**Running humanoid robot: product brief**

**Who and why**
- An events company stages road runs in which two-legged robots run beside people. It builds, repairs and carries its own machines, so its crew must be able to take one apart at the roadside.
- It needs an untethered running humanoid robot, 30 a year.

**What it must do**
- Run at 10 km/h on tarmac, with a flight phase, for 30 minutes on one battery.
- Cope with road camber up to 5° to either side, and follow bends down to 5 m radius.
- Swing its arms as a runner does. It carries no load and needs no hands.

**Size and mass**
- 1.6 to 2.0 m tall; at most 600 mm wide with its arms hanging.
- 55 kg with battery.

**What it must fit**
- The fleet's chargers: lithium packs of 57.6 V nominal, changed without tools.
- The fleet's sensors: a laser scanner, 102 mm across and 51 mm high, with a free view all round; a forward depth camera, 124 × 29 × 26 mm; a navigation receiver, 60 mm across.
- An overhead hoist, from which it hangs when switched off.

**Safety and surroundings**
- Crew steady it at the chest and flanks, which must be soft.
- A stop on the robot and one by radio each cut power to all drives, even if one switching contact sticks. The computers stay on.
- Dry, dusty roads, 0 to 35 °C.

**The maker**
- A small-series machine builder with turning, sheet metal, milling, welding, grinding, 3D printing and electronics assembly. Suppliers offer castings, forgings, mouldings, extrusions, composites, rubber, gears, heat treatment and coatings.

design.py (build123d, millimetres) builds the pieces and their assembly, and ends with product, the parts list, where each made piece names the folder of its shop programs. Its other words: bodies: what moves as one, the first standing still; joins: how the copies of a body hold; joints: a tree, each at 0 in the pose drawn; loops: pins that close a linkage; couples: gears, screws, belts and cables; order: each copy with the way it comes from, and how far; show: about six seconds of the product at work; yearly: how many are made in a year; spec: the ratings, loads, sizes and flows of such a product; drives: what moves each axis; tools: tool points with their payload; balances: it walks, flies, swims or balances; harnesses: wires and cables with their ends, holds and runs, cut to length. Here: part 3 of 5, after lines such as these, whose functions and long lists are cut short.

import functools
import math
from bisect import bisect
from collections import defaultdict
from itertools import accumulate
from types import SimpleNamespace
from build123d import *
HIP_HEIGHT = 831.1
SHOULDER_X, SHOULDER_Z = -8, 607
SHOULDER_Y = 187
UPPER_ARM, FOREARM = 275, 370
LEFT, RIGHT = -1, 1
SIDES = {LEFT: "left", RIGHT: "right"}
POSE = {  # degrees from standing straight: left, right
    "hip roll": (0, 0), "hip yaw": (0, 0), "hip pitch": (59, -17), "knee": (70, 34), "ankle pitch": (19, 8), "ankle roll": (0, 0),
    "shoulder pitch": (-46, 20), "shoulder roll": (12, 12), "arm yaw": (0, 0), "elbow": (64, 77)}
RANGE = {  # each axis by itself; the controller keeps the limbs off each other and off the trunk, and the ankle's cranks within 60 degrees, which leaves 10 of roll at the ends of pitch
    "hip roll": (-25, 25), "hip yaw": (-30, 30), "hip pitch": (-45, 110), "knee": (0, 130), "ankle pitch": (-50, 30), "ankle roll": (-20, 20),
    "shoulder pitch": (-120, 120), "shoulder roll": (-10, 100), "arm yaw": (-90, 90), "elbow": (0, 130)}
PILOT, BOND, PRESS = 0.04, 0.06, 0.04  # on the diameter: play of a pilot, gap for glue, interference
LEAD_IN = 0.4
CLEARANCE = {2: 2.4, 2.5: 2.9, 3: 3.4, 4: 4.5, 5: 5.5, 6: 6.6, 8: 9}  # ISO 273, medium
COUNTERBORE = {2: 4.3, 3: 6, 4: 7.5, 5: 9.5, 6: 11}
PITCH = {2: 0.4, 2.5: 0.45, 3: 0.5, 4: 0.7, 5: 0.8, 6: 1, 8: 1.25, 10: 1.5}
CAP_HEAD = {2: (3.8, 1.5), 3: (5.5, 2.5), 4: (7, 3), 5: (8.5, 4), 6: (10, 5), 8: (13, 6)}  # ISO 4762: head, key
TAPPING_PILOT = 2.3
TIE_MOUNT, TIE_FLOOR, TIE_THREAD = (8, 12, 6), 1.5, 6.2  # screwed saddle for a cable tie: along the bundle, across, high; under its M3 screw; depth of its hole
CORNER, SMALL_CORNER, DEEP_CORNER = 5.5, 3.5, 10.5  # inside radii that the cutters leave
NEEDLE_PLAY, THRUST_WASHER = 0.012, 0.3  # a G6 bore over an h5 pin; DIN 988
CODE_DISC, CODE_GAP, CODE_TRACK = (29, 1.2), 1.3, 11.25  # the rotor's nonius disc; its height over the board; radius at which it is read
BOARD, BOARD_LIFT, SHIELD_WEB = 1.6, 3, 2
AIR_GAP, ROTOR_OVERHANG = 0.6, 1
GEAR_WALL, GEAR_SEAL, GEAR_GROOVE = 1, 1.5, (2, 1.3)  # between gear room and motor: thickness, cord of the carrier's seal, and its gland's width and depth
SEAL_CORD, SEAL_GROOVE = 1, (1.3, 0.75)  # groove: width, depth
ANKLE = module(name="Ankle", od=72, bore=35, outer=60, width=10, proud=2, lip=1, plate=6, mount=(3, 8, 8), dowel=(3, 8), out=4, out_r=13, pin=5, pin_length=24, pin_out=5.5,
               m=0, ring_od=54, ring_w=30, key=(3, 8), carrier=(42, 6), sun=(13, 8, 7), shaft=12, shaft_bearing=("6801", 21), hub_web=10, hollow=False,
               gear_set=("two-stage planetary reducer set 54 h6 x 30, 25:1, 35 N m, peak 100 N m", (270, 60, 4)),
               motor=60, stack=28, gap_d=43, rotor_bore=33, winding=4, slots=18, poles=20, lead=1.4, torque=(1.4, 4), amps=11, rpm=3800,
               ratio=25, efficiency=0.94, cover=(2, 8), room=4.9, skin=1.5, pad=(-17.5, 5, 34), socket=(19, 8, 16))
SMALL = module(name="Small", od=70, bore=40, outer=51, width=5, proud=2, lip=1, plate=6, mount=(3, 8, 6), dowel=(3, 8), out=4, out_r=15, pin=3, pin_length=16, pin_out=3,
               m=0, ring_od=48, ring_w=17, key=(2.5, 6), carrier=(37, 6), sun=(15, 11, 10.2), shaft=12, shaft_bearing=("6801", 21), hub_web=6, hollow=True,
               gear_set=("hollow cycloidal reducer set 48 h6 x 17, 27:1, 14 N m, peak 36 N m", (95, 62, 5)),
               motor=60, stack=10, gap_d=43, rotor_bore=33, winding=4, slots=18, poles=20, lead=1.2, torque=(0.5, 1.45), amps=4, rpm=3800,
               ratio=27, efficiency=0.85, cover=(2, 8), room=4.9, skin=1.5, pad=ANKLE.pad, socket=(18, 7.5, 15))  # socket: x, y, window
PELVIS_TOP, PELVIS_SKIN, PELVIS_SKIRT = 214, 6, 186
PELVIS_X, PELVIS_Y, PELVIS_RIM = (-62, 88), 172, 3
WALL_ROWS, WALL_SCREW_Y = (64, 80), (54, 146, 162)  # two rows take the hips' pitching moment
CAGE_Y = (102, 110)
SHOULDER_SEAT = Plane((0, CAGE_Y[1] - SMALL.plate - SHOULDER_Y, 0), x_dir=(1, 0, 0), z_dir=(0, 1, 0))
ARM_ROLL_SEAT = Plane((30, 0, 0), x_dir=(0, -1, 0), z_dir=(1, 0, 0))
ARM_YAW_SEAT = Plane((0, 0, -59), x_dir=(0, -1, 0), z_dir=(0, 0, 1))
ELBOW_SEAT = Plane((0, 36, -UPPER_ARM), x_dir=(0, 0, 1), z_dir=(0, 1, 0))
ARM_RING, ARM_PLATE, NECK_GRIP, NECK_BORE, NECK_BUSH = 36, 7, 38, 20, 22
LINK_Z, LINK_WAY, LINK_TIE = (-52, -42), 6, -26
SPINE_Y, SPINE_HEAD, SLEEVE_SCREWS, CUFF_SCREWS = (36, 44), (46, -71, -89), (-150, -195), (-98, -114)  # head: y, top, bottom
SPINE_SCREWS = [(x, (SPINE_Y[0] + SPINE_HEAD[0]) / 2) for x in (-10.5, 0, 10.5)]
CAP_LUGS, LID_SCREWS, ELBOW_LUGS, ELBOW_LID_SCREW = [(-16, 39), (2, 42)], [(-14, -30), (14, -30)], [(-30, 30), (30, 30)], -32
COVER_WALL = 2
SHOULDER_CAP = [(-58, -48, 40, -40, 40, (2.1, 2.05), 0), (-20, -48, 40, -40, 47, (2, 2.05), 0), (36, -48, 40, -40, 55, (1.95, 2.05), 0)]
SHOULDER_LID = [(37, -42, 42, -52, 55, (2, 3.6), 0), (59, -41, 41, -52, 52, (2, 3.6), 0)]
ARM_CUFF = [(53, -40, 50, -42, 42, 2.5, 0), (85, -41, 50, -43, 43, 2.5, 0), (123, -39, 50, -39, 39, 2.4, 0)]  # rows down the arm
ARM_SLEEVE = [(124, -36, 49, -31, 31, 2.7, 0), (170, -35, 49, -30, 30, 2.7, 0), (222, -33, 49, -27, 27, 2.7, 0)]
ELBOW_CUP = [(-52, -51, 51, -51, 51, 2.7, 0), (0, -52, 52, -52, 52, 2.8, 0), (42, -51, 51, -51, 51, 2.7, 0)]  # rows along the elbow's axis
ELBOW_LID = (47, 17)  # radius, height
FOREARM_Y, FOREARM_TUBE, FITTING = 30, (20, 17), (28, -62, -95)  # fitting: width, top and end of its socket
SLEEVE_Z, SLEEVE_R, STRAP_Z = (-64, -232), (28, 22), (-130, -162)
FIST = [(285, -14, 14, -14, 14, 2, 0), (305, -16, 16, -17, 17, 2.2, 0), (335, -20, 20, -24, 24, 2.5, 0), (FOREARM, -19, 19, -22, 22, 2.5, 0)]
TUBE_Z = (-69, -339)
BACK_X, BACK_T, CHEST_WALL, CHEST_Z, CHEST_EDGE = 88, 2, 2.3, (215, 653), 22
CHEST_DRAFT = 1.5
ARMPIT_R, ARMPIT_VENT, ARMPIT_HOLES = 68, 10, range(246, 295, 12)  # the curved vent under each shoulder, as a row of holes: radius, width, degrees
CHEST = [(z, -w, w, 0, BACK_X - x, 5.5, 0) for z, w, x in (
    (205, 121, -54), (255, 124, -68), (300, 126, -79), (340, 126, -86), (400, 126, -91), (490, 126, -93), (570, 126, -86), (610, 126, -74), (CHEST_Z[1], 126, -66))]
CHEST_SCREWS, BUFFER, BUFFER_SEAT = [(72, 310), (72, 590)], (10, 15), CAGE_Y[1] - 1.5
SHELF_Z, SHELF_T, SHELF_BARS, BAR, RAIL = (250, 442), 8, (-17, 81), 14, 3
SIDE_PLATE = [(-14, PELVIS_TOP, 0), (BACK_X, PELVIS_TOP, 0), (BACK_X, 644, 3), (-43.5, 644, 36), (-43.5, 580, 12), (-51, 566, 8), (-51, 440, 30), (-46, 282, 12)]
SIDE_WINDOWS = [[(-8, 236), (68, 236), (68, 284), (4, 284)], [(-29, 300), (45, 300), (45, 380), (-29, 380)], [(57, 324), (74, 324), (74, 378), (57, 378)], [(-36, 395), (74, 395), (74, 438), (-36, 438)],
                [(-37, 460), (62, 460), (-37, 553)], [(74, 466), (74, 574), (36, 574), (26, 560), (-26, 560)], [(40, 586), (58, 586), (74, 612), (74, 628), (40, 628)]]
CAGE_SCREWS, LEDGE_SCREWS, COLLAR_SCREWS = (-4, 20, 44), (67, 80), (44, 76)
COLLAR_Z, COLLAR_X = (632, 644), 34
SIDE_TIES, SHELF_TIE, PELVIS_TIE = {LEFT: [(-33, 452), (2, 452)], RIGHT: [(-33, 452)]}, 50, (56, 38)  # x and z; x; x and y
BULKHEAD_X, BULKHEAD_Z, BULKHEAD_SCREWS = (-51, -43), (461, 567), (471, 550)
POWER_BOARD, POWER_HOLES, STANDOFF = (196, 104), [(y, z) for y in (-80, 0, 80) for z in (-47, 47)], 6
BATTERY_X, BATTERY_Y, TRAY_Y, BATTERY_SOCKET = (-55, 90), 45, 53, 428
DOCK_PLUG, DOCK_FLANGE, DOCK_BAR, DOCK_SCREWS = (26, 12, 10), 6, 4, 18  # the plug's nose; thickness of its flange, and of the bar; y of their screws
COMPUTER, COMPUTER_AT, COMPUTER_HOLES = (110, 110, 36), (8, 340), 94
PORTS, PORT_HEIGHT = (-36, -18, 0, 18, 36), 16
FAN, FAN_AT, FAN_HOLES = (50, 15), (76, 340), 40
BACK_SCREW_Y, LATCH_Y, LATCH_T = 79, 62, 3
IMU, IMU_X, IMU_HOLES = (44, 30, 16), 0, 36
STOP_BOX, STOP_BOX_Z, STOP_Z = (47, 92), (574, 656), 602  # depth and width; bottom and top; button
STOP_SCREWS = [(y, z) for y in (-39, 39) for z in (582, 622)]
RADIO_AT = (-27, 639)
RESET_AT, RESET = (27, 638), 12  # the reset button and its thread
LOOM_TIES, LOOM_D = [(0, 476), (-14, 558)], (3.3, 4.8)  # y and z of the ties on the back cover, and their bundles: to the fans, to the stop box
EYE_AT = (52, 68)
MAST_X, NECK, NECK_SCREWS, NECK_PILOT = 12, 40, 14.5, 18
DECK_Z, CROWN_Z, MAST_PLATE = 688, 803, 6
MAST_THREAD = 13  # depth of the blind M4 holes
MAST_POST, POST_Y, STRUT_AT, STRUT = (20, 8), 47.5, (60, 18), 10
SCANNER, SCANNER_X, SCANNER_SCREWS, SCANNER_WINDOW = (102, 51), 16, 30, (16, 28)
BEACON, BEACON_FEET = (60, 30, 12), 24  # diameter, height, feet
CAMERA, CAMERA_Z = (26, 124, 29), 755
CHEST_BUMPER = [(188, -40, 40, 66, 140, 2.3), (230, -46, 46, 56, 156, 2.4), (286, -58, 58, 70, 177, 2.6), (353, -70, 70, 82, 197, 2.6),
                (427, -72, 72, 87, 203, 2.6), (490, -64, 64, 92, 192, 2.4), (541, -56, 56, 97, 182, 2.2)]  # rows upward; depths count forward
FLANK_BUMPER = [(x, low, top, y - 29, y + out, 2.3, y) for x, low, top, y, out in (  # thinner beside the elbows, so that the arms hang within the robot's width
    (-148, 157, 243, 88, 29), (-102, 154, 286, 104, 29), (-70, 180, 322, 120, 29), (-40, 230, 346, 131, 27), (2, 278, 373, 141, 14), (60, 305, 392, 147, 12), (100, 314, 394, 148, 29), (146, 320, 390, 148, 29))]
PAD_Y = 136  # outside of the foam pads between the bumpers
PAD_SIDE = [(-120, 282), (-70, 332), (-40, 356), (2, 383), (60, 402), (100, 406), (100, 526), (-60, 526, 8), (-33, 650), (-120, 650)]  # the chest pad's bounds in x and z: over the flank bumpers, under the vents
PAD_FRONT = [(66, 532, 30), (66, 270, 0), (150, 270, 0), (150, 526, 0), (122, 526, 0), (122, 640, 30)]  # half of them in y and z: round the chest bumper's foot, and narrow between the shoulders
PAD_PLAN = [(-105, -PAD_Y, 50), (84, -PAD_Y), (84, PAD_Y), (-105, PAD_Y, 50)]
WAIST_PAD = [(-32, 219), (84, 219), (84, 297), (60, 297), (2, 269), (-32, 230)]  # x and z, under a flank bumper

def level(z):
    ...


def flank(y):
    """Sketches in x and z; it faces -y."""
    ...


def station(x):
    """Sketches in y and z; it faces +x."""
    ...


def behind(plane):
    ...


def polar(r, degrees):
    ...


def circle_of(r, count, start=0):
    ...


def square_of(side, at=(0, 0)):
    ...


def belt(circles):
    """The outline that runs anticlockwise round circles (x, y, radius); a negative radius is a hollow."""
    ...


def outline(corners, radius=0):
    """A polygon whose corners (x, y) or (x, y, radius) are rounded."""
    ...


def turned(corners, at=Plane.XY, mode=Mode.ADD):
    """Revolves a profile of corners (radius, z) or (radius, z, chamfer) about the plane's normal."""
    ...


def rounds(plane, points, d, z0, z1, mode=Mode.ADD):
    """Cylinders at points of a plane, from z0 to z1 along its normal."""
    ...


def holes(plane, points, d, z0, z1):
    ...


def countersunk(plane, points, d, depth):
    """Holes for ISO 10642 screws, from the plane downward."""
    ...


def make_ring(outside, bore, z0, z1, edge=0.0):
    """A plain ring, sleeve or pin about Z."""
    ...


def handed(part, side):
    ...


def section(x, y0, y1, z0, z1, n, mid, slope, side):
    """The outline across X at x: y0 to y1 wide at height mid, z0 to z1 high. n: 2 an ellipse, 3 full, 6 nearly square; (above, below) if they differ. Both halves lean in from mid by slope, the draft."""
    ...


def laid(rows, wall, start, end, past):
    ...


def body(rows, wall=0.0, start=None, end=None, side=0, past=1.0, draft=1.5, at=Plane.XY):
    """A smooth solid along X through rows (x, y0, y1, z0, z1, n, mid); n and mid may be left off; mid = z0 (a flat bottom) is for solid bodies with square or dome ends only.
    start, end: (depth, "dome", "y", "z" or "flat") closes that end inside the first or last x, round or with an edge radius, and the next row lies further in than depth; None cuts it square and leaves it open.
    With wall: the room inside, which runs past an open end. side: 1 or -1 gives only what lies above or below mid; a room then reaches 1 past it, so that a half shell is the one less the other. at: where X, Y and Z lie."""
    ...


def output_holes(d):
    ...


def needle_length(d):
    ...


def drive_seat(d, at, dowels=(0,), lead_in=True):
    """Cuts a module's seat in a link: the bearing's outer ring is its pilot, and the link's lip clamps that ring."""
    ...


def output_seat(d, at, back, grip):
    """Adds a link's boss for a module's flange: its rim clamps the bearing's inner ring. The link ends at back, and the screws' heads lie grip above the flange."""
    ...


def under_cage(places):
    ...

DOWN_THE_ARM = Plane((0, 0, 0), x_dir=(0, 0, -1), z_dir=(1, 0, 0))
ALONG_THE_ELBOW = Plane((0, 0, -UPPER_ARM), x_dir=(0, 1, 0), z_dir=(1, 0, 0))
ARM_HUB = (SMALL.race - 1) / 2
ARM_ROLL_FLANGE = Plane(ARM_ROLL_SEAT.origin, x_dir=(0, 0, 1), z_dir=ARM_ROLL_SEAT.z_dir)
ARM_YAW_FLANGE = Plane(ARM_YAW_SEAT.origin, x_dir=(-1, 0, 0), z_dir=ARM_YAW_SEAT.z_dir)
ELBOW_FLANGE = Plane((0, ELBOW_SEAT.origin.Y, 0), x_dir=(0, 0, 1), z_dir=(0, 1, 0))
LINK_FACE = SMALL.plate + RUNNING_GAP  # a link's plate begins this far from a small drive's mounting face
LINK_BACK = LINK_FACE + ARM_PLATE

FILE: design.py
def cover_lugs(plane, points):
    """Sunk holes in a small drive's plate for a cover's screws."""
    holes(plane, points, CLEARANCE[3], 0, SMALL.plate)
    holes(plane, points, COUNTERBORE[3], SMALL.plate / 2, SMALL.plate)


@functools.cache
def right_shoulder_bracket():
    inside = SHOULDER_SEAT.origin.Y + SMALL.face + NECK_GRIP
    outside, ring_x = inside - ARM_PLATE, ARM_ROLL_SEAT.origin.X
    with BuildPart() as bracket:
        with BuildSketch(station(ring_x)):
            add(belt([(0, 0, ARM_RING), (*CAP_LUGS[1], 4.5), (*CAP_LUGS[0], 4.5), (outside + 2, ARM_HUB - 2, 2), (outside + 2, 2 - ARM_HUB, 2)]))
        extrude(amount=SMALL.plate)
        with BuildSketch(flank(inside)):
            Circle(ARM_HUB)
            Rectangle(ring_x, 2 * ARM_HUB, align=(Align.MIN, Align.CENTER))
        extrude(amount=ARM_PLATE)
        back = SMALL.face + NECK_GRIP
        rounds(SHOULDER_SEAT, [(0, 0)], 2 * ARM_HUB, LINK_FACE, back)
        output_seat(SMALL, SHOULDER_SEAT, back, NECK_GRIP)
        holes(SHOULDER_SEAT, [(0, 0)], NECK_BORE, SMALL.face, back)
        drive_seat(SMALL, ARM_ROLL_SEAT)
        cover_lugs(station(ring_x), CAP_LUGS)
    return bracket.part


def make_shoulder_bracket(side):
    """It turns with the pitch drive and carries the roll drive."""
    return handed(right_shoulder_bracket(), side)


def make_shoulder_link():
    """It joins the flanges of the roll drive and the yaw drive."""
    x0, x1 = (ARM_ROLL_SEAT.origin.X + x for x in (LINK_FACE, LINK_BACK))
    with BuildPart() as link:
        with BuildSketch(station(x0)):
            Circle(ARM_HUB)
            Rectangle(2 * ARM_HUB, -LINK_Z[0], align=(Align.CENTER, Align.MAX))
        extrude(amount=ARM_PLATE)
        with BuildSketch(level(LINK_Z[0])):
            Circle(ARM_HUB)
            Rectangle(x1, 2 * ARM_HUB, align=(Align.MIN, Align.CENTER))
        extrude(amount=LINK_Z[1] - LINK_Z[0])
        for flange, back in ((ARM_ROLL_FLANGE, LINK_BACK), (ARM_YAW_FLANGE, LINK_Z[1] - ARM_YAW_SEAT.origin.Z)):
            output_seat(SMALL, flange, back, 5)
            holes(flange, [(0, 0)], 18, SMALL.face, back)
        holes(Plane.YZ, [(0, LINK_Z[1] - 4.5)], LINK_WAY, 0, x1)
        holes(Plane.YZ, [*LID_SCREWS, (0, LINK_TIE)], 3, x0, x1)
    return link.part


def make_arm_ring():
    """The top of the upper arm, which carries the yaw drive, with a deep lug for the spine's screws."""
    seat, lug = ARM_YAW_SEAT.origin.Z, [(*SPINE_SCREWS[2], 5.5), (*SPINE_SCREWS[0], 5.5)]
    with BuildPart() as ring:
        with BuildSketch(level(seat)):
            add(belt([(0, 0, ARM_RING), *lug]))
        extrude(amount=SMALL.plate)
        with BuildSketch(level(seat)):
            add(belt(lug))
        extrude(amount=SPINE_HEAD[1] - seat)
        drive_seat(SMALL, ARM_YAW_SEAT)
        holes(Plane.XY, SPINE_SCREWS, CLEARANCE[5], SPINE_HEAD[1], seat + SMALL.plate)
        holes(level(seat + SMALL.plate), SPINE_SCREWS, CAP_HEAD[5][0] + 0.5, -5, 0)
    return ring.part


def make_upper_arm():
    """The spine from the arm ring to the elbow drive."""
    (head, top, neck), (lug_x, lug_z) = SPINE_HEAD, ELBOW_LUGS[1]
    with BuildPart() as arm:
        with BuildSketch(flank(head)):
            half = [(15.5, top, 0), (15.5, -100, 30), (11, -125, 30), (11, lug_z + 8 - UPPER_ARM, 9), (ARM_RING, lug_z + 4 - UPPER_ARM, 5), (ARM_RING, -UPPER_ARM - ARM_RING, ARM_RING)]
            add(outline(half + [(-x, z, r) for x, z, r in half[::-1]]))
        extrude(amount=head - SPINE_Y[0])
        with BuildSketch(flank(head)):
            with Locations((0, neck)):
                Rectangle(3 * ARM_RING, UPPER_ARM, align=(Align.CENTER, Align.MAX))
        extrude(amount=head - SPINE_Y[1], mode=Mode.SUBTRACT)
        holes(ELBOW_SEAT, [(0, 0)], 2 * ELBOW_LID[0] + 6, SMALL.plate, SMALL.plate + 5)
        drive_seat(SMALL, ELBOW_SEAT)
        cover_lugs(ELBOW_SEAT, [(z, x) for x, z in ELBOW_LUGS])
        holes(Plane.XZ, [(0, z) for z in CUFF_SCREWS + SLEEVE_SCREWS], 3, -SPINE_Y[1], -SPINE_Y[0])
        holes(level(top), SPINE_SCREWS, 5, -15, 0)
    return arm.part


def make_forearm_fitting():
    """From the elbow's flange to the forearm's tube."""
    width, top, end = FITTING
    outside = ELBOW_SEAT.origin.Y + LINK_BACK
    with BuildPart() as fitting:
        with BuildSketch(flank(outside)):
            add(belt([(0, 0, ARM_HUB), (-width / 2 - 20, -34, -20), (2 - width / 2, end + 2, 2), (width / 2 - 2, end + 2, 2), (width / 2 + 20, -34, -20)]))
        extrude(amount=2 * (outside - FOREARM_Y))
        with BuildSketch(flank(outside - ARM_PLATE)):
            with Locations((0, top)):
                Rectangle(4 * ARM_HUB, -2 * top, align=(Align.CENTER, Align.MIN))
        extrude(amount=outside, mode=Mode.SUBTRACT)
        output_seat(SMALL, ELBOW_FLANGE, LINK_BACK, 5)
        holes(Plane.XY, [(0, FOREARM_Y)], FOREARM_TUBE[0] + 0.25, end, TUBE_Z[0])
        holes(ELBOW_FLANGE, [(ELBOW_LID_SCREW, s * 7) for s in SIDES], 3, LINK_FACE, LINK_BACK)
    return fitting.part


def screw_wells(plane, points, seat, outside):
    """Holes through a cover's bosses for M3 screws whose heads lie at seat."""
    holes(plane, points, CLEARANCE[3], seat - 5, outside)
    holes(plane, points, 6.5, seat, outside)


@functools.cache
def right_shoulder_cap():
    ends, ring_x = dict(start=(16, "flat"), draft=0), ARM_ROLL_SEAT.origin.X
    with BuildPart() as room:
        add(body(SHOULDER_CAP, COVER_WALL, **ends))
        with BuildSketch(station(ring_x)):
            for y, z in CAP_LUGS:
                add(belt([(y, z, 3.5), (1.5 * y, 1.5 * z, 3.5)]))
        extrude(amount=-12, mode=Mode.SUBTRACT)
    with BuildPart() as cap:
        add(body(SHOULDER_CAP, **ends))
        add(room.part, mode=Mode.SUBTRACT)
        with BuildSketch(flank(-25)):  # it slides over the bracket's neck
            add(belt([(0, 0, ARM_HUB + 1), (2 * ring_x, 4, ARM_HUB + 11)]))
        extrude(amount=40, mode=Mode.SUBTRACT)
        holes(station(ring_x), CAP_LUGS, TAPPING_PILOT, -9, 0)
    return cap.part


def make_shoulder_cap(side):
    return handed(right_shoulder_cap(), side)


def make_shoulder_lid():
    ends, back = dict(end=(13, "flat"), draft=0), ARM_ROLL_SEAT.origin.X + LINK_BACK
    with BuildPart() as room:
        add(body(SHOULDER_LID, COVER_WALL, **ends))
        holes(station(back), LID_SCREWS, 10, 0, 30)
    with BuildPart() as lid:
        add(body(SHOULDER_LID, **ends))
        add(room.part, mode=Mode.SUBTRACT)
        with BuildSketch(station(back + 0.4)):
            with Locations((0, LINK_Z[0])):
                Rectangle(2 * ARM_HUB + 1, 20)
        extrude(amount=-20, mode=Mode.SUBTRACT)
        screw_wells(station(back), LID_SCREWS, COVER_WALL, 30)
    return lid.part


def arm_tube(rows, screws):
    """A cover round the upper arm, screwed to the outside of the spine."""
    lateral, points = behind(flank(SPINE_Y[1])), [(0, -z) for z in screws]
    with BuildPart() as room:
        add(body(rows, COVER_WALL, draft=0, at=DOWN_THE_ARM))
        holes(lateral, points, 11, 0, 20)
    with BuildPart() as tube:
        add(body(rows, draft=0, at=DOWN_THE_ARM))
        add(room.part, mode=Mode.SUBTRACT)
        screw_wells(lateral, points, COVER_WALL, 20)
    return tube.part


def make_arm_cuff():
    return arm_tube(ARM_CUFF, CUFF_SCREWS)


def make_arm_sleeve():
    return arm_tube(ARM_SLEEVE, SLEEVE_SCREWS)


def make_elbow_cup():
    ends, lugs = dict(start=(22, "flat"), draft=0, at=ALONG_THE_ELBOW), [(z, x) for x, z in ELBOW_LUGS]
    with BuildPart() as room:
        add(body(ELBOW_CUP, COVER_WALL, **ends))
        with BuildSketch(ELBOW_SEAT):
            for u, v in lugs:
                add(belt([(u, v, 3.5), (1.6 * u, 1.6 * v, 2)]))
        extrude(amount=-12, mode=Mode.SUBTRACT)
    with BuildPart() as cup:
        add(body(ELBOW_CUP, **ends))
        add(room.part, mode=Mode.SUBTRACT)
        with BuildSketch(level(42 - UPPER_ARM)):  # way for the spine and the cable, under the sleeve
            add(outline([(-15, 60), (-15, -28, 10), (15, -28, 10), (15, 60)]))
        extrude(amount=20, mode=Mode.SUBTRACT)
        holes(ELBOW_SEAT, lugs, TAPPING_PILOT, -9, 0)
    return cup.part


def make_elbow_lid():
    """A dome over the elbow's flange, which turns with the forearm."""
    (r, height), points = ELBOW_LID, [(ELBOW_LID_SCREW, s * 7) for s in SIDES]

    def dome(inset):
        with BuildPart() as half:
            with BuildSketch(Plane.XZ):
                Ellipse(r - inset, height - inset)
                Rectangle(r, height, align=Align.MIN, mode=Mode.INTERSECT)
            revolve(axis=Axis.Z)
        return half.part

    with BuildPart() as room:
        add(dome(COVER_WALL))
        with BuildSketch(level(ARM_PLATE)):
            add(belt([(*point, 5) for point in points]))
        extrude(amount=height, mode=Mode.SUBTRACT)
    with BuildPart() as lid:
        add(dome(0))
        add(room.part, mode=Mode.SUBTRACT)
        with BuildSketch():
            Rectangle(2 * r, FITTING[0] + 1, align=(Align.MAX, Align.CENTER))
        extrude(amount=ARM_PLATE, mode=Mode.SUBTRACT)
        screw_wells(level(ARM_PLATE), points, COVER_WALL, height)
    return lid.part


def sleeve_radius(z):
    return SLEEVE_R[0] + (SLEEVE_R[1] - SLEEVE_R[0]) * max(FITTING[2] - z, 0) / (FITTING[2] - SLEEVE_Z[1])


def make_forearm_sleeve():
    (top, end), (wide, slim), bore = SLEEVE_Z, SLEEVE_R, FOREARM_TUBE[0] / 2 + 0.15
    with BuildPart() as sleeve:
        with BuildSketch(Plane.XZ):
            add(outline([(wide - COVER_WALL, top), (wide, top, 1.5), (wide, FITTING[2], 200), (slim, end, 9), (bore, end), (bore, end + 22), (bore + COVER_WALL, end + 22),
                         (bore + COVER_WALL, end + 4), (slim - COVER_WALL, end + 4, 5), (wide - COVER_WALL, FITTING[2], 200)]))
        revolve(axis=Axis.Z)
    return sleeve.part


def make_forearm_strap():
    with BuildPart() as strap:
        turned([(sleeve_radius(z) + t, z) for z, t in zip(STRAP_Z + STRAP_Z[::-1], (0, 0, 1.5, 1.5))])
    return strap.part


def make_fist():
    ends, bore = dict(end=(22, "dome"), draft=0, at=DOWN_THE_ARM), FOREARM_TUBE[0] + 0.3
    with BuildPart() as fist:
        add(body(FIST, **ends))
        holes(Plane.XY, [(0, 0)], bore, TUBE_Z[1], -FIST[0][0])
    return fist.part


# ================================================================ trunk
UP_THE_CHEST = Plane((0, 0, 0), x_dir=(0, 0, 1), z_dir=(-1, 0, 0))
SHELF_MIDDLES = [z + SHELF_T / 2 for z in SHELF_Z]
CROSS_SCREWS = ([(x, z) for x in SHELF_BARS for z in SHELF_MIDDLES] + [(x, sum(COLLAR_Z) / 2) for x in COLLAR_SCREWS]
                + [(sum(BULKHEAD_X) / 2, z) for z in BULKHEAD_SCREWS])  # x, z of the screws through the side plates
BACK_SCREWS = [(s * BACK_SCREW_Y, z) for s in SIDES for z in (*SHELF_MIDDLES, sum(COLLAR_Z) / 2)]
BATTERY_Z = (SHELF_Z[0] + SHELF_T - RAIL, SHELF_Z[1] + RAIL - 0.3)
POWER_Z = sum(BULKHEAD_Z) / 2
DOCK_EARS = [(s * DOCK_SCREWS, BATTERY_SOCKET) for s in SIDES]
DOCK_BAR_SCREWS = [(s * DOCK_SCREWS, z + k * RAIL / 2) for s in SIDES for k, z in zip(SIDES, SHELF_MIDDLES)]


def make_side_plate(side):
    """A side of the trunk's cage, with the seat of the shoulder drive."""
    seat = Plane(Pos(SHOULDER_X, SHOULDER_Y, SHOULDER_Z) * SHOULDER_SEAT.location)
    with BuildPart() as plate:
        with BuildSketch(flank(CAGE_Y[1])):
            add(outline(SIDE_PLATE))
            for window in SIDE_WINDOWS:
                add(outline(window, CORNER + 1), mode=Mode.SUBTRACT)
        extrude(amount=CAGE_Y[1] - CAGE_Y[0])
        with BuildSketch(flank(seat.origin.Y)):
            add(outline([(-70, SHOULDER_Z - ARM_RING), (SHOULDER_X + ARM_RING, SHOULDER_Z - ARM_RING, ARM_RING), (SHOULDER_X + ARM_RING, 660), (-70, 660)]))
        extrude(amount=5, mode=Mode.SUBTRACT)
        drive_seat(SMALL, seat)
        holes(Plane.XZ, CROSS_SCREWS + square_of(COMPUTER_HOLES, COMPUTER_AT), CLEARANCE[4], -CAGE_Y[1], -CAGE_Y[0])
        holes(Plane.XZ, CHEST_SCREWS, 4, -CAGE_Y[1], -CAGE_Y[0])
        holes(Plane.XZ, SIDE_TIES[side], 3, -CAGE_Y[1], -CAGE_Y[0])
        holes(Plane.XZ, CHEST_SCREWS, BUFFER[0] + 1, -CAGE_Y[1], -BUFFER_SEAT)
        holes(level(PELVIS_TOP), under_cage(CAGE_SCREWS + LEDGE_SCREWS), 5, 0, 13)
    return handed(plate.part, side)


def end_threads(points):
    """M4 threads in both ends of a piece that spans the cage."""
    for s in SIDES:
        holes(Plane.XZ, points, 4, s * CAGE_Y[0], s * (CAGE_Y[0] - 11))

def make_shelf():
    """A rail for the battery, from z = 0."""
    front, tray = BATTERY_X[0] - RAIL, TRAY_Y
    with BuildPart() as shelf:
        with BuildSketch():
            a, b = SHELF_BARS
            half = [(front, tray, 3), (a - BAR / 2, tray, CORNER + 1), (a - BAR / 2, CAGE_Y[0], 0), (a + BAR / 2, CAGE_Y[0], 0), (a + BAR / 2, tray, CORNER + 1),
                    (b - BAR / 2, tray, CORNER + 1), (b - BAR / 2, CAGE_Y[0], 0), (BACK_X, CAGE_Y[0], 0)]
            add(outline(half + [(x, -y, r) for x, y, r in half[::-1]]))
            with Locations((15, 0)):
                RectangleRounded(116, 76, 12, mode=Mode.SUBTRACT)
            with Locations(*[(WALL_ROWS[1], s * WALL_SCREW_Y[0]) for s in SIDES]):
                Circle(3.5, mode=Mode.SUBTRACT)  # a driver's way to the pelvis screws
        extrude(amount=SHELF_T)
        with BuildSketch(level(SHELF_T - RAIL)):
            y = BATTERY_Y + 0.3
            add(outline([(BATTERY_X[0], -y, CORNER + 1), (BACK_X + 1, -y), (BACK_X + 1, y), (BATTERY_X[0], y, CORNER + 1)]))
        extrude(amount=RAIL, mode=Mode.SUBTRACT)
        end_threads([(x, SHELF_T / 2) for x in SHELF_BARS])
        holes(station(BACK_X), [(s * y, SHELF_T / 2) for s in SIDES for y in (BACK_SCREW_Y, LATCH_Y)], 4, -BAR, 0)
        holes(station(front), [(s * DOCK_SCREWS, (SHELF_T - RAIL) / 2) for s in SIDES], 3, 0, 8)
        for s in SIDES:
            holes(Plane.XZ, [(SHELF_TIE, SHELF_T / 2)], 3, s * tray, s * (tray - TIE_THREAD))
    return shelf.part


def make_collar_plate():
    """The top of the cage, for the mast and the lifting eyes."""
    with BuildPart() as plate:
        with BuildSketch(level(COLLAR_Z[0])):
            half = [(MAST_X - 24, 24, 22), (COLLAR_X, 24, CORNER + 1), (COLLAR_X, CAGE_Y[0], 0), (BACK_X, CAGE_Y[0], 0)]
            add(outline(half + [(x, -y, r) for x, y, r in half[::-1]]))
            with Locations((61, 0)):
                RectangleRounded(30, 96, 10, mode=Mode.SUBTRACT)
        extrude(amount=COLLAR_Z[1] - COLLAR_Z[0])
        end_threads([(x, sum(COLLAR_Z) / 2) for x in COLLAR_SCREWS])
        holes(station(BACK_X), [(s * BACK_SCREW_Y, sum(COLLAR_Z) / 2) for s in SIDES], 4, -10, 0)
        holes(Plane.XY, [(EYE_AT[0], s * EYE_AT[1]) for s in SIDES], 10, *COLLAR_Z)
        holes(Plane((MAST_X, 0, 0)), circle_of(NECK_SCREWS, 4, 45), CLEARANCE[4], *COLLAR_Z)
        holes(Plane.XY, [(MAST_X, 0)], NECK_PILOT, *COLLAR_Z)
        holes(level(COLLAR_Z[0]), [(SHOULDER_X, 0)], 3, 0, 8)
    return plate.part


def make_bulkhead():
    """It braces the cage and carries the power board."""
    with BuildPart() as plate:
        with BuildSketch(station(BULKHEAD_X[0])):
            with Locations((0, POWER_Z)):
                Rectangle(2 * CAGE_Y[0], BULKHEAD_Z[1] - BULKHEAD_Z[0])
                with GridLocations(96, 1, 2, 1):
                    RectangleRounded(86, 76, 14, mode=Mode.SUBTRACT)
        extrude(amount=BULKHEAD_X[1] - BULKHEAD_X[0])
        end_threads([(sum(BULKHEAD_X) / 2, z) for z in BULKHEAD_SCREWS])
        holes(Plane.YZ, [(y, POWER_Z + z) for y, z in POWER_HOLES], 3, *BULKHEAD_X)
    return plate.part


def make_power_board():
    with BuildPart() as board:
        with BuildSketch():
            RectangleRounded(*POWER_BOARD, 3)
        extrude(amount=BOARD)
        holes(Plane.XY, POWER_HOLES, 3.2, 0, BOARD)
    return board.part


@functools.cache
def chest_body(wall=0.0, past=0.0):
    """The chest, or with wall the room in it, reaching past its rim. Its top leans as its flanks do, for draft."""
    slope, top = math.tan(math.radians(CHEST_DRAFT)), CHEST_Z[1] - wall
    rows = [(min(z, top), y0, y1, -depth, depth, n + 0.055 * wall, 0) for z, y0, y1, _, depth, n, _ in CHEST]
    across = lambda z: Plane((BACK_X, 0, z), x_dir=(-slope, 0, 1), z_dir=(-1, 0, -slope))
    with BuildPart() as chest:
        add(Solid.make_loft([across(z) * section(0, y0 - past * slope, y1 + past * slope, -past, depth, n, -past, slope, 1) for z, y0, y1, _, depth, n, _ in laid(rows, wall, None, None, 0)]))
        fillet([edge for edge in chest.edges() if edge.bounding_box().min.Z > top - CHEST_EDGE and edge.bounding_box().size.X > 1], CHEST_EDGE - wall)
    return chest.part


def chest_holes():
    """Place, direction and diameter of each hole that is drilled in the formed shell."""
    half = CHEST[-1][2]
    vent = [(SHOULDER_X + x, SHOULDER_Z + z, ARMPIT_VENT) for x, z in (polar(ARMPIT_R, angle) for angle in ARMPIT_HOLES)]
    sides = [((x, s * half, z), (0, -s, 0), d) for s in SIDES for x, z, d in [(SHOULDER_X, SHOULDER_Z, 48), *vent] + [(*at, 5) for at in CHEST_SCREWS]]
    return sides + [((x, y, CHEST_Z[1]), (0, 0, -1), d) for x, y, d in [(MAST_X, 0, NECK + 3)] + [(EYE_AT[0], s * EYE_AT[1], 40) for s in SIDES]]


def make_chest_cover():
    with BuildPart() as chest:
        add(chest_body(0, 2))
        add(chest_body(CHEST_WALL, 4), mode=Mode.SUBTRACT)
        with Locations((BACK_X - 0.3, 0, CHEST_Z[0])):
            Box(300, 300, 500, align=(Align.MAX, Align.CENTER, Align.MIN), mode=Mode.INTERSECT)
        for at, way, d in chest_holes():
            holes(Plane(at, z_dir=way), [(0, 0)], d + BOND, -2, 18)
    return chest.part


def make_back_cover():
    """Flat, in y and z of the trunk, with the battery's door, fan grilles and vents."""
    bottom, top = CHEST_Z
    with BuildPart() as cover:
        with BuildSketch():
            half = [(68, bottom + 22, 6), (68, bottom + 7, 2), (CHEST[0][2] + 1, bottom + 7, 3), (CHEST[2][2], CHEST[2][0], 200), (CHEST[-1][2], top, CHEST_EDGE),
                    (14, top, 2), (14, STOP_Z + 24, 3), (32, STOP_Z + 24, 4), (32, STOP_Z - 22, 4)]
            add(outline(half + [(-y, z, r) for y, z, r in half[::-1]]))
            with Locations((0, sum(BATTERY_Z) / 2)):
                RectangleRounded(2 * BATTERY_Y + 2, BATTERY_Z[1] - BATTERY_Z[0] + 2, 2, mode=Mode.SUBTRACT)
            for s in SIDES:
                with Locations((s * FAN_AT[0], FAN_AT[1])):
                    with GridLocations(1, 7, 1, 5):
                        SlotOverall(32, 4.5, mode=Mode.SUBTRACT)
                    with GridLocations(FAN_HOLES, FAN_HOLES, 2, 2):
                        Circle(CLEARANCE[4] / 2, mode=Mode.SUBTRACT)
            with Locations((0, 515)):
                with GridLocations(64, 10, 3, 6):
                    SlotOverall(54, 4.5, mode=Mode.SUBTRACT)
            with Locations(*BACK_SCREWS, *[(s * LATCH_Y, SHELF_MIDDLES[1]) for s in SIDES]):
                Circle(CLEARANCE[4] / 2, mode=Mode.SUBTRACT)
            with Locations(*[(y + s * 4, z) for y, z in LOOM_TIES for s in SIDES]):
                SlotOverall(6, 3, rotation=90, mode=Mode.SUBTRACT)
            with Locations(*STOP_SCREWS):
                Circle(CLEARANCE[3] / 2, mode=Mode.SUBTRACT)
        extrude(amount=BACK_T)
    return cover.part


def make_battery_latch():
    """A bar across the top of the pack, under two thumb screws."""
    with BuildPart() as latch:
        with BuildSketch():
            add(outline([(-LATCH_Y - 8, 8), (-LATCH_Y - 8, -8), (-32, -22), (32, -22), (LATCH_Y + 8, -8), (LATCH_Y + 8, 8)], 6))
            with GridLocations(2 * LATCH_Y, 1, 2, 1):
                Circle(CLEARANCE[4] / 2, mode=Mode.SUBTRACT)
        extrude(amount=LATCH_T)
    return latch.part


def make_battery():
    with BuildPart() as pack:
        with BuildSketch(level(BATTERY_Z[0])):
            with Locations((sum(BATTERY_X) / 2, 0)):
                RectangleRounded(BATTERY_X[1] - BATTERY_X[0], 2 * BATTERY_Y, 7)
        extrude(amount=BATTERY_Z[1] - BATTERY_Z[0])
        with BuildSketch(station(BATTERY_X[1])):  # grip
            with Locations((0, BATTERY_Z[1] - 55)):
                RectangleRounded(64, 24, 8)
        extrude(amount=-12, mode=Mode.SUBTRACT)
        with BuildSketch(station(BATTERY_X[0])):  # socket
            with Locations((0, BATTERY_SOCKET)):
                RectangleRounded(DOCK_PLUG[0] + 0.8, DOCK_PLUG[1] + 0.8, 2)
        extrude(amount=DOCK_PLUG[2] + 0.5, mode=Mode.SUBTRACT)
    return pack.part


def make_battery_dock():
    """A flanged plug with a tapered nose."""
    face = station(BATTERY_X[0] - RAIL - DOCK_BAR)
    with BuildPart() as dock:
        with BuildSketch(face.offset(-DOCK_FLANGE - 12)):
            with Locations((0, BATTERY_SOCKET)):
                RectangleRounded(*DOCK_PLUG[:2], 2)
        extrude(amount=12 + DOCK_FLANGE + DOCK_BAR + RAIL + DOCK_PLUG[2])
        chamfer(dock.edges().group_by(Axis.X)[-1], 1)
        with BuildSketch(face):
            with Locations((0, BATTERY_SOCKET)):
                RectangleRounded(2 * DOCK_SCREWS + 9, DOCK_PLUG[1] + 6, 4)
        extrude(amount=-DOCK_FLANGE)
        holes(face, DOCK_EARS, 3, -DOCK_FLANGE, 0)
    return dock.part


def make_dock_bar():
    """Flat, in y and z of the trunk. It spans from shelf to shelf, so that the pack's push on the plug prises no screw.."""
    wide, bottom, top = DOCK_SCREWS + 6, SHELF_Z[0] - 3, SHELF_Z[1] + SHELF_T
    with BuildPart() as bar:
        with BuildSketch():
            half = [(wide, bottom), (wide, bottom + 11), (9, bottom + 20, 10), (9, BATTERY_SOCKET - 70, 50), (wide, BATTERY_SOCKET - 12, 10), (wide, top + 3), (DOCK_SCREWS - 5, top + 3), (8, top)]
            add(outline(half + [(-y, *rest) for y, *rest in half[::-1]], 3))
            with Locations((0, BATTERY_SOCKET)):
                RectangleRounded(DOCK_PLUG[0] + 0.6, DOCK_PLUG[1] + 0.6, 2, mode=Mode.SUBTRACT)
            with Locations(*DOCK_EARS, *DOCK_BAR_SCREWS):
                Circle(CLEARANCE[3] / 2, mode=Mode.SUBTRACT)
        extrude(amount=DOCK_BAR)
    return bar.part


def make_computer():
    """A finned box that stands on z = 0, with its sockets on the side toward +y."""
    with BuildPart() as box:
        with BuildSketch():
            RectangleRounded(*COMPUTER[:2], 4)
        extrude(amount=COMPUTER[2])
        with BuildSketch(level(COMPUTER[2])):
            with GridLocations(1, 8, 1, 12):
                Rectangle(COMPUTER[0], 5)
        extrude(amount=-7, mode=Mode.SUBTRACT)
        with BuildSketch(flank(COMPUTER[1] / 2)):
            with Locations(*[(x, PORT_HEIGHT) for x in PORTS]):
                Rectangle(16, 15)
        extrude(amount=1.5, mode=Mode.SUBTRACT)
        holes(Plane.XY, square_of(COMPUTER_HOLES), 4, 0, 10)
    return box.part


def make_inertial_unit():
    with BuildPart() as unit:
        with BuildSketch():
            RectangleRounded(*IMU[:2], 3)
        extrude(amount=3)
        with BuildSketch():
            RectangleRounded(IMU_HOLES - 8, IMU[1], 2)
        extrude(amount=IMU[2])
        holes(Plane.XY, [(s * IMU_HOLES / 2, 0) for s in SIDES], CLEARANCE[3], 0, 3)
    return unit.part


def make_fan():
    """Frame, struts, hub and blades as one piece."""
    side, depth = FAN
    with BuildPart() as fan:
        with BuildSketch():
            RectangleRounded(side, side, 4)
            Circle(side / 2 - 1.4, mode=Mode.SUBTRACT)
            Circle(side / 4)
        extrude(amount=depth)
        with BuildSketch():
            with PolarLocations(side * 0.36, 4, 45):
                Rectangle(side * 0.3, 2.2)
        extrude(amount=2.2)
        with PolarLocations(side * 0.34, 7):
            with Locations((0, 0, depth * 0.58)):
                Box(side * 0.22, 12, 0.8, rotation=(50, 0, 0))
        holes(Plane.XY, square_of(FAN_HOLES), 4.3, 0, depth)
    return fan.part


def make_stop_box():
    """On the upper back: it holds the stop button and the radio stop, and takes the mast's cables in."""
    (depth, width), (bottom, top), x = STOP_BOX, STOP_BOX_Z, BACK_X + BACK_T
    with BuildPart() as box:
        with BuildSketch(station(x)):
            with Locations((0, (bottom + top) / 2)):
                RectangleRounded(width, top - bottom, 12)
        extrude(amount=depth)
        fillet(box.edges().group_by(Axis.X)[-1], 5)
        with BuildSketch(station(x)):
            with Locations((0, (bottom + top) / 2)):
                RectangleRounded(width - 6, top - bottom - 6, 9)
            for y, z in STOP_SCREWS:
                add(belt([(y, z, 4), (1.3 * y, z, 4)]), mode=Mode.SUBTRACT)
        extrude(amount=depth - 3, mode=Mode.SUBTRACT)
        holes(station(x), STOP_SCREWS, TAPPING_PILOT, 0, 10)
        holes(station(x), [(0, STOP_Z)], 22.3, 0, depth)  # IEC 60947-5-1 panel hole
        holes(station(x), [RADIO_AT], 8.5, 0, depth)
        holes(station(x), [RESET_AT], RESET + 0.3, 0, depth)
        with BuildSketch(level(top)):
            add(belt([(x - 10, 0, 11), (x + 28, 0, 11)]))
        extrude(amount=-4, mode=Mode.SUBTRACT)
    return box.part


def make_stop_body():
    """Collar, threaded neck and block of two contacts; the collar seats on z = 0."""
    with BuildPart() as button:
        turned([(0, -44), (10.5, -44, 1), (10.5, -13), (11, -13), (11, 0), (14.75, 0), (14.75, 11, 1.5), (0, 11)])
    return button.part


def make_stop_head():
    with BuildPart() as head:
        with BuildSketch(Plane.XZ):
            add(outline([(0, 11), (9, 11), (9, 20), (20, 22, 1), (20, 35, 4), (6, 39, 10), (0, 39)]))
        revolve(axis=Axis.Z)
    return head.part


def make_reset_button():
    """A flat, lit button whose bezel seats on z = 0; its cap is drawn as part of it."""
    r = RESET / 2
    with BuildPart() as button:
        turned([(0, -22), (r - 0.5, -22), (r - 0.5, -12), (r, -12), (r, 0), (r + 1.5, 0), (r + 1.5, 1.5, 0.7), (r - 1, 1.5), (r - 1, 1), (0, 1)])
    return button.part


def make_radio_stop():
    """The receiver, behind the wall on z = 0, with its aerial's socket through that wall."""
    with BuildPart() as radio:
        with BuildSketch():
            RectangleRounded(22, 20, 2)
        extrude(amount=-26)
        rounds(Plane.XY, [(0, 0)], 6, 0, 10)
    return radio.part


def make_aerial():
    with BuildPart() as aerial:
        turned([(3, 3), (5, 3), (5, 17, 1), (0, 17), (0, 10.5), (3, 10.5)])
        turned([(0, 3.5), (3.5, 3.5), (2.5, 24, 1), (0, 24)], Plane((0, 0, 12.5), z_dir=(0, 1, 0)))
    return aerial.part


def make_chest_bumper():
    with BuildPart() as bumper:
        add(body(CHEST_BUMPER, start=(30, "dome"), end=(36, "dome"), draft=0, at=UP_THE_CHEST))
        add(chest_body(0, 2), mode=Mode.SUBTRACT)
    return bumper.part


def make_chest_pad():
    """Foam on the chest cover between the bumpers, clear of the vents, the screws and the arms."""
    with BuildPart() as pad:
        with BuildSketch(Plane.XZ):
            add(outline(PAD_SIDE))
        extrude(amount=PELVIS_Y, both=True)
        with BuildSketch(Plane.YZ):
            add(outline(PAD_FRONT + [(-y, z, r) for y, z, r in PAD_FRONT[::-1]]))
        extrude(amount=PELVIS_Y, both=True, mode=Mode.INTERSECT)
        with BuildSketch():
            add(outline(PAD_PLAN))
        extrude(amount=CHEST_Z[1], mode=Mode.INTERSECT)
        add(chest_body(0, 2), mode=Mode.SUBTRACT)
    return pad.part


def make_waist_pad(side):
    with BuildPart() as pad:
        with BuildSketch(flank(PAD_Y)):
            add(outline(WAIST_PAD, 6))
        extrude(amount=30)
        add(chest_body(0, 2), mode=Mode.SUBTRACT)
    return handed(pad.part, side)


FLANK_ENDS = dict(start=(20, "dome"), end=(28, "dome"))


@functools.cache
def left_flank_bumper():
    with BuildPart() as bumper:
        add(body(FLANK_BUMPER, at=Plane.XZ, **FLANK_ENDS))
        add(chest_body(0, 2), mode=Mode.SUBTRACT)
        with BuildSketch(Plane.XZ):  # it passes over the corner of the pelvis
            add(outline([(PELVIS_X[0] - 3, 100), (BACK_X, 100), (BACK_X, PELVIS_TOP + 3), (PELVIS_X[0] - 3, PELVIS_TOP + 3, 6)]))
        extrude(amount=2 * PELVIS_Y, mode=Mode.SUBTRACT)
    return bumper.part


def make_flank_bumper(side):
    """The right one is."""
    return handed(left_flank_bumper(), -side)


# ================================================================ mast
MAST_LEGS = [(MAST_X, s * POST_Y) for s in SIDES] + [(STRUT_AT[0], s * STRUT_AT[1]) for s in SIDES]
POST_LENGTH = CROWN_Z - DECK_Z - MAST_PLATE


def make_neck():
    length, pilot = DECK_Z - COLLAR_Z[1], (NECK_PILOT - PILOT) / 2
    with BuildPart() as neck:
        turned([(6, -3), (pilot, -3, LEAD_IN), (pilot, 0), (NECK / 2, 0, LEAD_IN), (NECK / 2, length, LEAD_IN), (pilot, length), (pilot, length + 3, LEAD_IN), (6, length + 3)])
        holes(Plane.XY, circle_of(NECK_SCREWS, 4, 45), 4, 0, MAST_THREAD)
        holes(Plane.XY, circle_of(NECK_SCREWS, 4, 45), 4, length - MAST_THREAD, length)
    return neck.part


def make_mast_deck():
    with BuildPart() as deck:
        with BuildSketch():
            add(belt([(-25, 0, 20), (MAST_X, -POST_Y, 13), (STRUT_AT[0], -STRUT_AT[1], 8), (*STRUT_AT, 8), (MAST_X, POST_Y, 13)]))
        extrude(amount=MAST_PLATE)
        holes(Plane.XY, MAST_LEGS, CLEARANCE[4], 0, MAST_PLATE)
        middle = Plane((MAST_X, 0, 0))
        holes(middle, circle_of(NECK_SCREWS, 4, 45), CLEARANCE[4], 0, MAST_PLATE)
        holes(middle, [(0, 0)], NECK_PILOT, 0, MAST_PLATE)
        holes(middle, circle_of(BEACON_FEET, 2, 90), 3, 0, MAST_PLATE)
    return deck.part


def make_mast_post():
    with BuildPart() as post:
        with BuildSketch():
            Rectangle(*MAST_POST)
        extrude(amount=POST_LENGTH)
        holes(Plane.XY, [(0, 0)], 4, 0, MAST_THREAD)
        holes(Plane.XY, [(0, 0)], 4, POST_LENGTH - MAST_THREAD, POST_LENGTH)
        holes(Plane.YZ, [(0, CAMERA_Z - DECK_Z - MAST_PLATE)], CLEARANCE[4], -MAST_POST[0], MAST_POST[0])
    return post.part


def make_mast_strut():
    with BuildPart() as strut:
        turned([(0, 0), (STRUT / 2, 0, LEAD_IN), (STRUT / 2, POST_LENGTH, LEAD_IN), (0, POST_LENGTH)])
        holes(Plane.XY, [(0, 0)], 4, 0, MAST_THREAD)
        holes(Plane.XY, [(0, 0)], 4, POST_LENGTH - MAST_THREAD, POST_LENGTH)
    return strut.part


def make_mast_crown():
    """About the scanner's axis."""
    with BuildPart() as crown:
        add(make_ring(SCANNER[0] + 6, 44, 0, MAST_PLATE))
        holes(Plane.XY, circle_of(SCANNER_SCREWS, 3), CLEARANCE[4], 0, MAST_PLATE)
        countersunk(level(MAST_PLATE), [(x - SCANNER_X, y) for x, y in MAST_LEGS], 4, MAST_PLATE)
    return crown.part


def make_scanner():
    r, height = SCANNER[0] / 2, SCANNER[1]
    with BuildPart() as scanner:
        turned([(0, 0), (r, 0, 1), (r, SCANNER_WINDOW[0]), (r - 4, SCANNER_WINDOW[0]), (r - 4, SCANNER_WINDOW[1]), (r, SCANNER_WINDOW[1]), (r, height, 4), (0, height)])
        rounds(Plane.YZ, [(0, 8)], 11, r - 3, r + 8)  # cable gland
        holes(Plane.XY, circle_of(SCANNER_SCREWS, 3), 4, 0, 8)
    return scanner.part


def make_beacon_receiver():
    d, height, feet = BEACON
    with BuildPart() as beacon:
        turned([(0, feet), (d / 2, feet, 2), (d / 2, feet + height, 3), (0, feet + height)])
        rounds(Plane.XY, circle_of(BEACON_FEET, 2, 90), 9, 0, feet)
        holes(Plane.XY, circle_of(BEACON_FEET, 2, 90), CLEARANCE[3], 0, feet)
        holes(Plane.XY, circle_of(BEACON_FEET, 2, 90), COUNTERBORE[3], 3, feet + height)
    return beacon.part


def make_depth_camera():
    """Its back lies on x = 0, and it looks along -x."""
    depth, width, height = CAMERA
    with BuildPart() as camera:
        with BuildSketch(Plane.YZ):
            SlotOverall(width, height)
        extrude(amount=-depth)
        chamfer(camera.edges().group_by(Axis.X)[0], 1.5)
        holes(Plane.YZ, [(y, 0) for y in (-POST_Y, -12, 20, POST_Y)], 11, -depth, 1.5 - depth)
        holes(Plane.YZ, [(s * POST_Y, 0) for s in SIDES], 4, -7, 0)
    return camera.part


# ================================================================ how the pieces go together
PIECES, PLACES, BODIES = {}, defaultdict(list), {"trunk": []}
JOINS, JOINTS, LOOPS, COUPLES, DRIVES, HARNESSES = [], [], [], [], [], []
UP, DOWN, BACKWARD, FORWARD = (0, 0, 1), (0, 0, -1), (1, 0, 0), (-1, 0, 0)
OVER = Rot(180, 0, 0)
TRUNK = Pos(0, 0, HIP_HEIGHT)
SCREW_NAMES = {"ISO4762": "Cap screw M", "ISO7380": "Button screw M", "ISO10642": "Sunk screw M", "TAPPING": "Tapping screw "}
GEAR_SET = ("gear set case", "gear set carrier", "gear set input")
BLACK, WHITE, SILVER, NAVY, BLUE = "black anodised", "#e9e6e1 paint", "aluminium", "#242a72 plastic", "#4f7cc8 plastic"


def point(at, *p):
    return [round(c, 3) for c in (at * Pos(*p)).position]


def way(at, v):
    return [round(c, 6) for c in (at * Pos(*v)).position - at.position]


def made(name, material, finish, threads=None):
    PIECES[name] = {"folder": name.lower().replace(" ", "_"), "material": material, "finish": finish, **({"threads": threads} if threads else {})}


def bought(name, sold_as, material=None, finish=None, grams=None, **more):
    PIECES[name] = {"bought": sold_as, **{k: v for k, v in dict(material=material, finish=finish, grams=grams).items() if v}, **more}


def thread(d, start, end, male=False, pitch=None):
    return {"male": male, "d": d, "pitch": pitch or PITCH[d], "from": list(start), "to": list(end)}


def put(piece, body_name, at):
    """One more copy of a piece, on a body; gives its name."""
    PLACES[piece].append(at)
    BODIES.setdefault(body_name, []).append(f"{piece}-{len(PLACES[piece])}")
    return BODIES[body_name][-1]


def screws(d, length, body_name, at, points, z, standard="ISO4762"):
    """Screws whose heads bear at height z of the frame at, and point down it. Those in metal go in with medium threadlocker."""
    name = f"{SCREW_NAMES[standard]}{d}x{length}"
    bought(name, f"{standard} {'' if standard == 'TAPPING' else 'M'}{d}x{length}", finish="zinc steel" if d == 6 else "blackened steel")
    return [put(name, body_name, at * Pos(x, y, z)) for x, y in points]


def dowels(d, length, body_name, at, points, z, into, how="press", grade="m6"):
    name = f"Dowel {d}x{length}"
    bought(name, f"hardened dowel pin {d} {grade} x {length}, steel, form of ISO 8734", "hardened steel", "ground steel", round(0.00616 * d * d * length, 2))
    copies = [put(name, body_name, at * Pos(x, y, z)) for x, y in points]
    JOINS.extend([copy, into, how] for copy in copies)
    return copies


def ball_bearing(size, inner_body, outer_body, at):
    return [put(f"Bearing {size} inner", inner_body, at), put(f"Bearing {size} outer", outer_body, at)]


def step(copies, at=None, comes_from=None, travel=30):
    copies = [copies] if isinstance(copies, str) else copies
    return {"put": copies, "from": way(at, comes_from), "travel": travel} if at is not None else {"put": copies}


def group(name, steps, at, comes_from, travel):
    return [{"group": name, "steps": steps}, step("@" + name, at, comes_from, travel)]


def hinge(name, on, moves, at, axis):
    JOINTS.append({"name": name, "type": "hinge", "on": on, "moves": moves, "at": point(at, 0, 0, 0), "axis": way(at, axis)})
    return JOINTS[-1]


def axis_of(kind, side, on, moves, at, axis):
    """One of the twenty axes; gives its joint and the frame of the link behind it."""
    angle = POSE[kind][side == RIGHT]
    joint = hinge(f"{SIDES[side]} {kind}", on, moves, at, axis)
    joint["range"] = [end - angle for end in RANGE[kind]]
    return joint, at * Location((0, 0, 0), axis, angle)


def list_module(d):
    n, motor = d.name, f"frameless torque motor {d.motor} x {d.stack}, bore {d.rotor_bore}, {d.torque[0]} N m, peak {d.torque[1]} N m, 58 V, {d.amps} A, {d.rpm} rpm, with thermistor"
    ring_grams = lambda outside, bore, length, density: round(math.pi / 4 * (outside ** 2 - bore ** 2) * length * density / 1000, 1)
    for piece, material, finish in (("housing", "7075", BLACK), ("flange", "7075", SILVER), ("rotor hub", "7075", SILVER), ("end shield", "6061", BLACK), ("cover", "6061", BLACK)):
        made(f"{n} {piece}", f"aluminium {material}-T6", finish)
    made(f"{n} rotor shaft", "case-hardening steel 16MnCr5" if d.m else "stainless steel 303", "ground steel")
    made(f"{n} driver board", "FR4", "green plastic")
    made(f"{n} thermal pad", "silicone", "grey rubber")
    made("Wire tube" if d.hollow else f"{n} sense rod", "stainless steel 304", "steel")
    bought(f"{n} stator", motor, "laminated silicon steel", "steel", ring_grams(d.motor, d.gap_d, d.stack, 6.6))
    bought(f"{n} windings", motor, "copper, potted", "copper", ring_grams(2 * d.coil_out, 2 * d.coil_in, 2 * d.winding, 4.6))
    bought(f"{n} rotor", motor, "steel ring with neodymium magnets", "nickel", ring_grams(d.gap_d - 2 * AIR_GAP, d.rotor_bore, d.stack + 2, 7.4))
    for ring, sizes in (("outer", (d.outer, d.race)), ("inner", (d.race, d.bore))):
        bought(f"{n} roller {ring}", f"sealed crossed roller bearing {d.bore} x {d.outer} x {d.width}, radial clearance 0.02 to 0.035, width within 0.02", "bearing steel", "ground steel", ring_grams(*sizes, d.width, 6.7))
    for ring in ("inner", "outer"):
        bought(f"Bearing {d.shaft_bearing[0]} {ring}", f"BEARING {d.shaft_bearing[0]}")
    bought(f"{n} O-ring", f"ORING {d.motor - 0.5}x{SEAL_CORD}", "rubber NBR", "black rubber")
    bought(f"Wave spring {d.shaft_bearing[1]}", f"wave washer for bearing preload, {d.shaft_bearing[1]} mm, free height 1.5", "spring steel", "blackened steel", 0.2, flexible=True)
    bought(f"Encoder ring {d.shaft}", f"magnetic nonius code disc {CODE_DISC[0]} mm, 32 and 31 pole pairs, on a hub of bore {d.shaft}", "steel with bonded ferrite", "blackened steel", 4)
    if d.m:
        for piece in ("planet pinion", "planet wheel", "ring gear"):
            made(f"{n} {piece}", "case-hardening steel 16MnCr5", "steel")
        made(f"{n} planet cage", "aluminium 7075-T6", SILVER)
        made(f"{n} gear wall", "aluminium 6061-T6", "grey hard anodised")
        bought(f"{n} gear seal", f"ORING {2 * (d.cage_r - GEAR_GROOVE[1]):g}x{GEAR_SEAL}", "rubber FKM", "black rubber")
        made(f"{n} socket gasket", "foam", "black rubber")
        bought(f"{n} thrust washer", f"hardened shim ring DIN 988 {d.pin} x {d.pin + 6} x {THRUST_WASHER}", "hardened steel", "bright steel", 0.2)
        bought(f"{n} needle cage", f"needle roller and cage bearing, a pair of K{d.pin}x{d.needle}x{d.needle_w} with a spacer ring", "bearing steel", "bright steel", ring_grams(d.needle, d.pin, needle_length(d), 5))
    else:
        made(f"{n} gear spacer", "aluminium 7075-T6", SILVER)
        for piece, grams in zip(GEAR_SET, d.gear_set[1]):
            bought(f"{n} {piece}", d.gear_set[0], "case-hardened steel", "steel", grams)
    if d is ANKLE:
        PIECES[f"{n} gear set carrier"]["threads"] = [thread(d.out, (*p, d.collar - d.carrier[1]), (*p, d.collar)) for p in output_holes(d)]
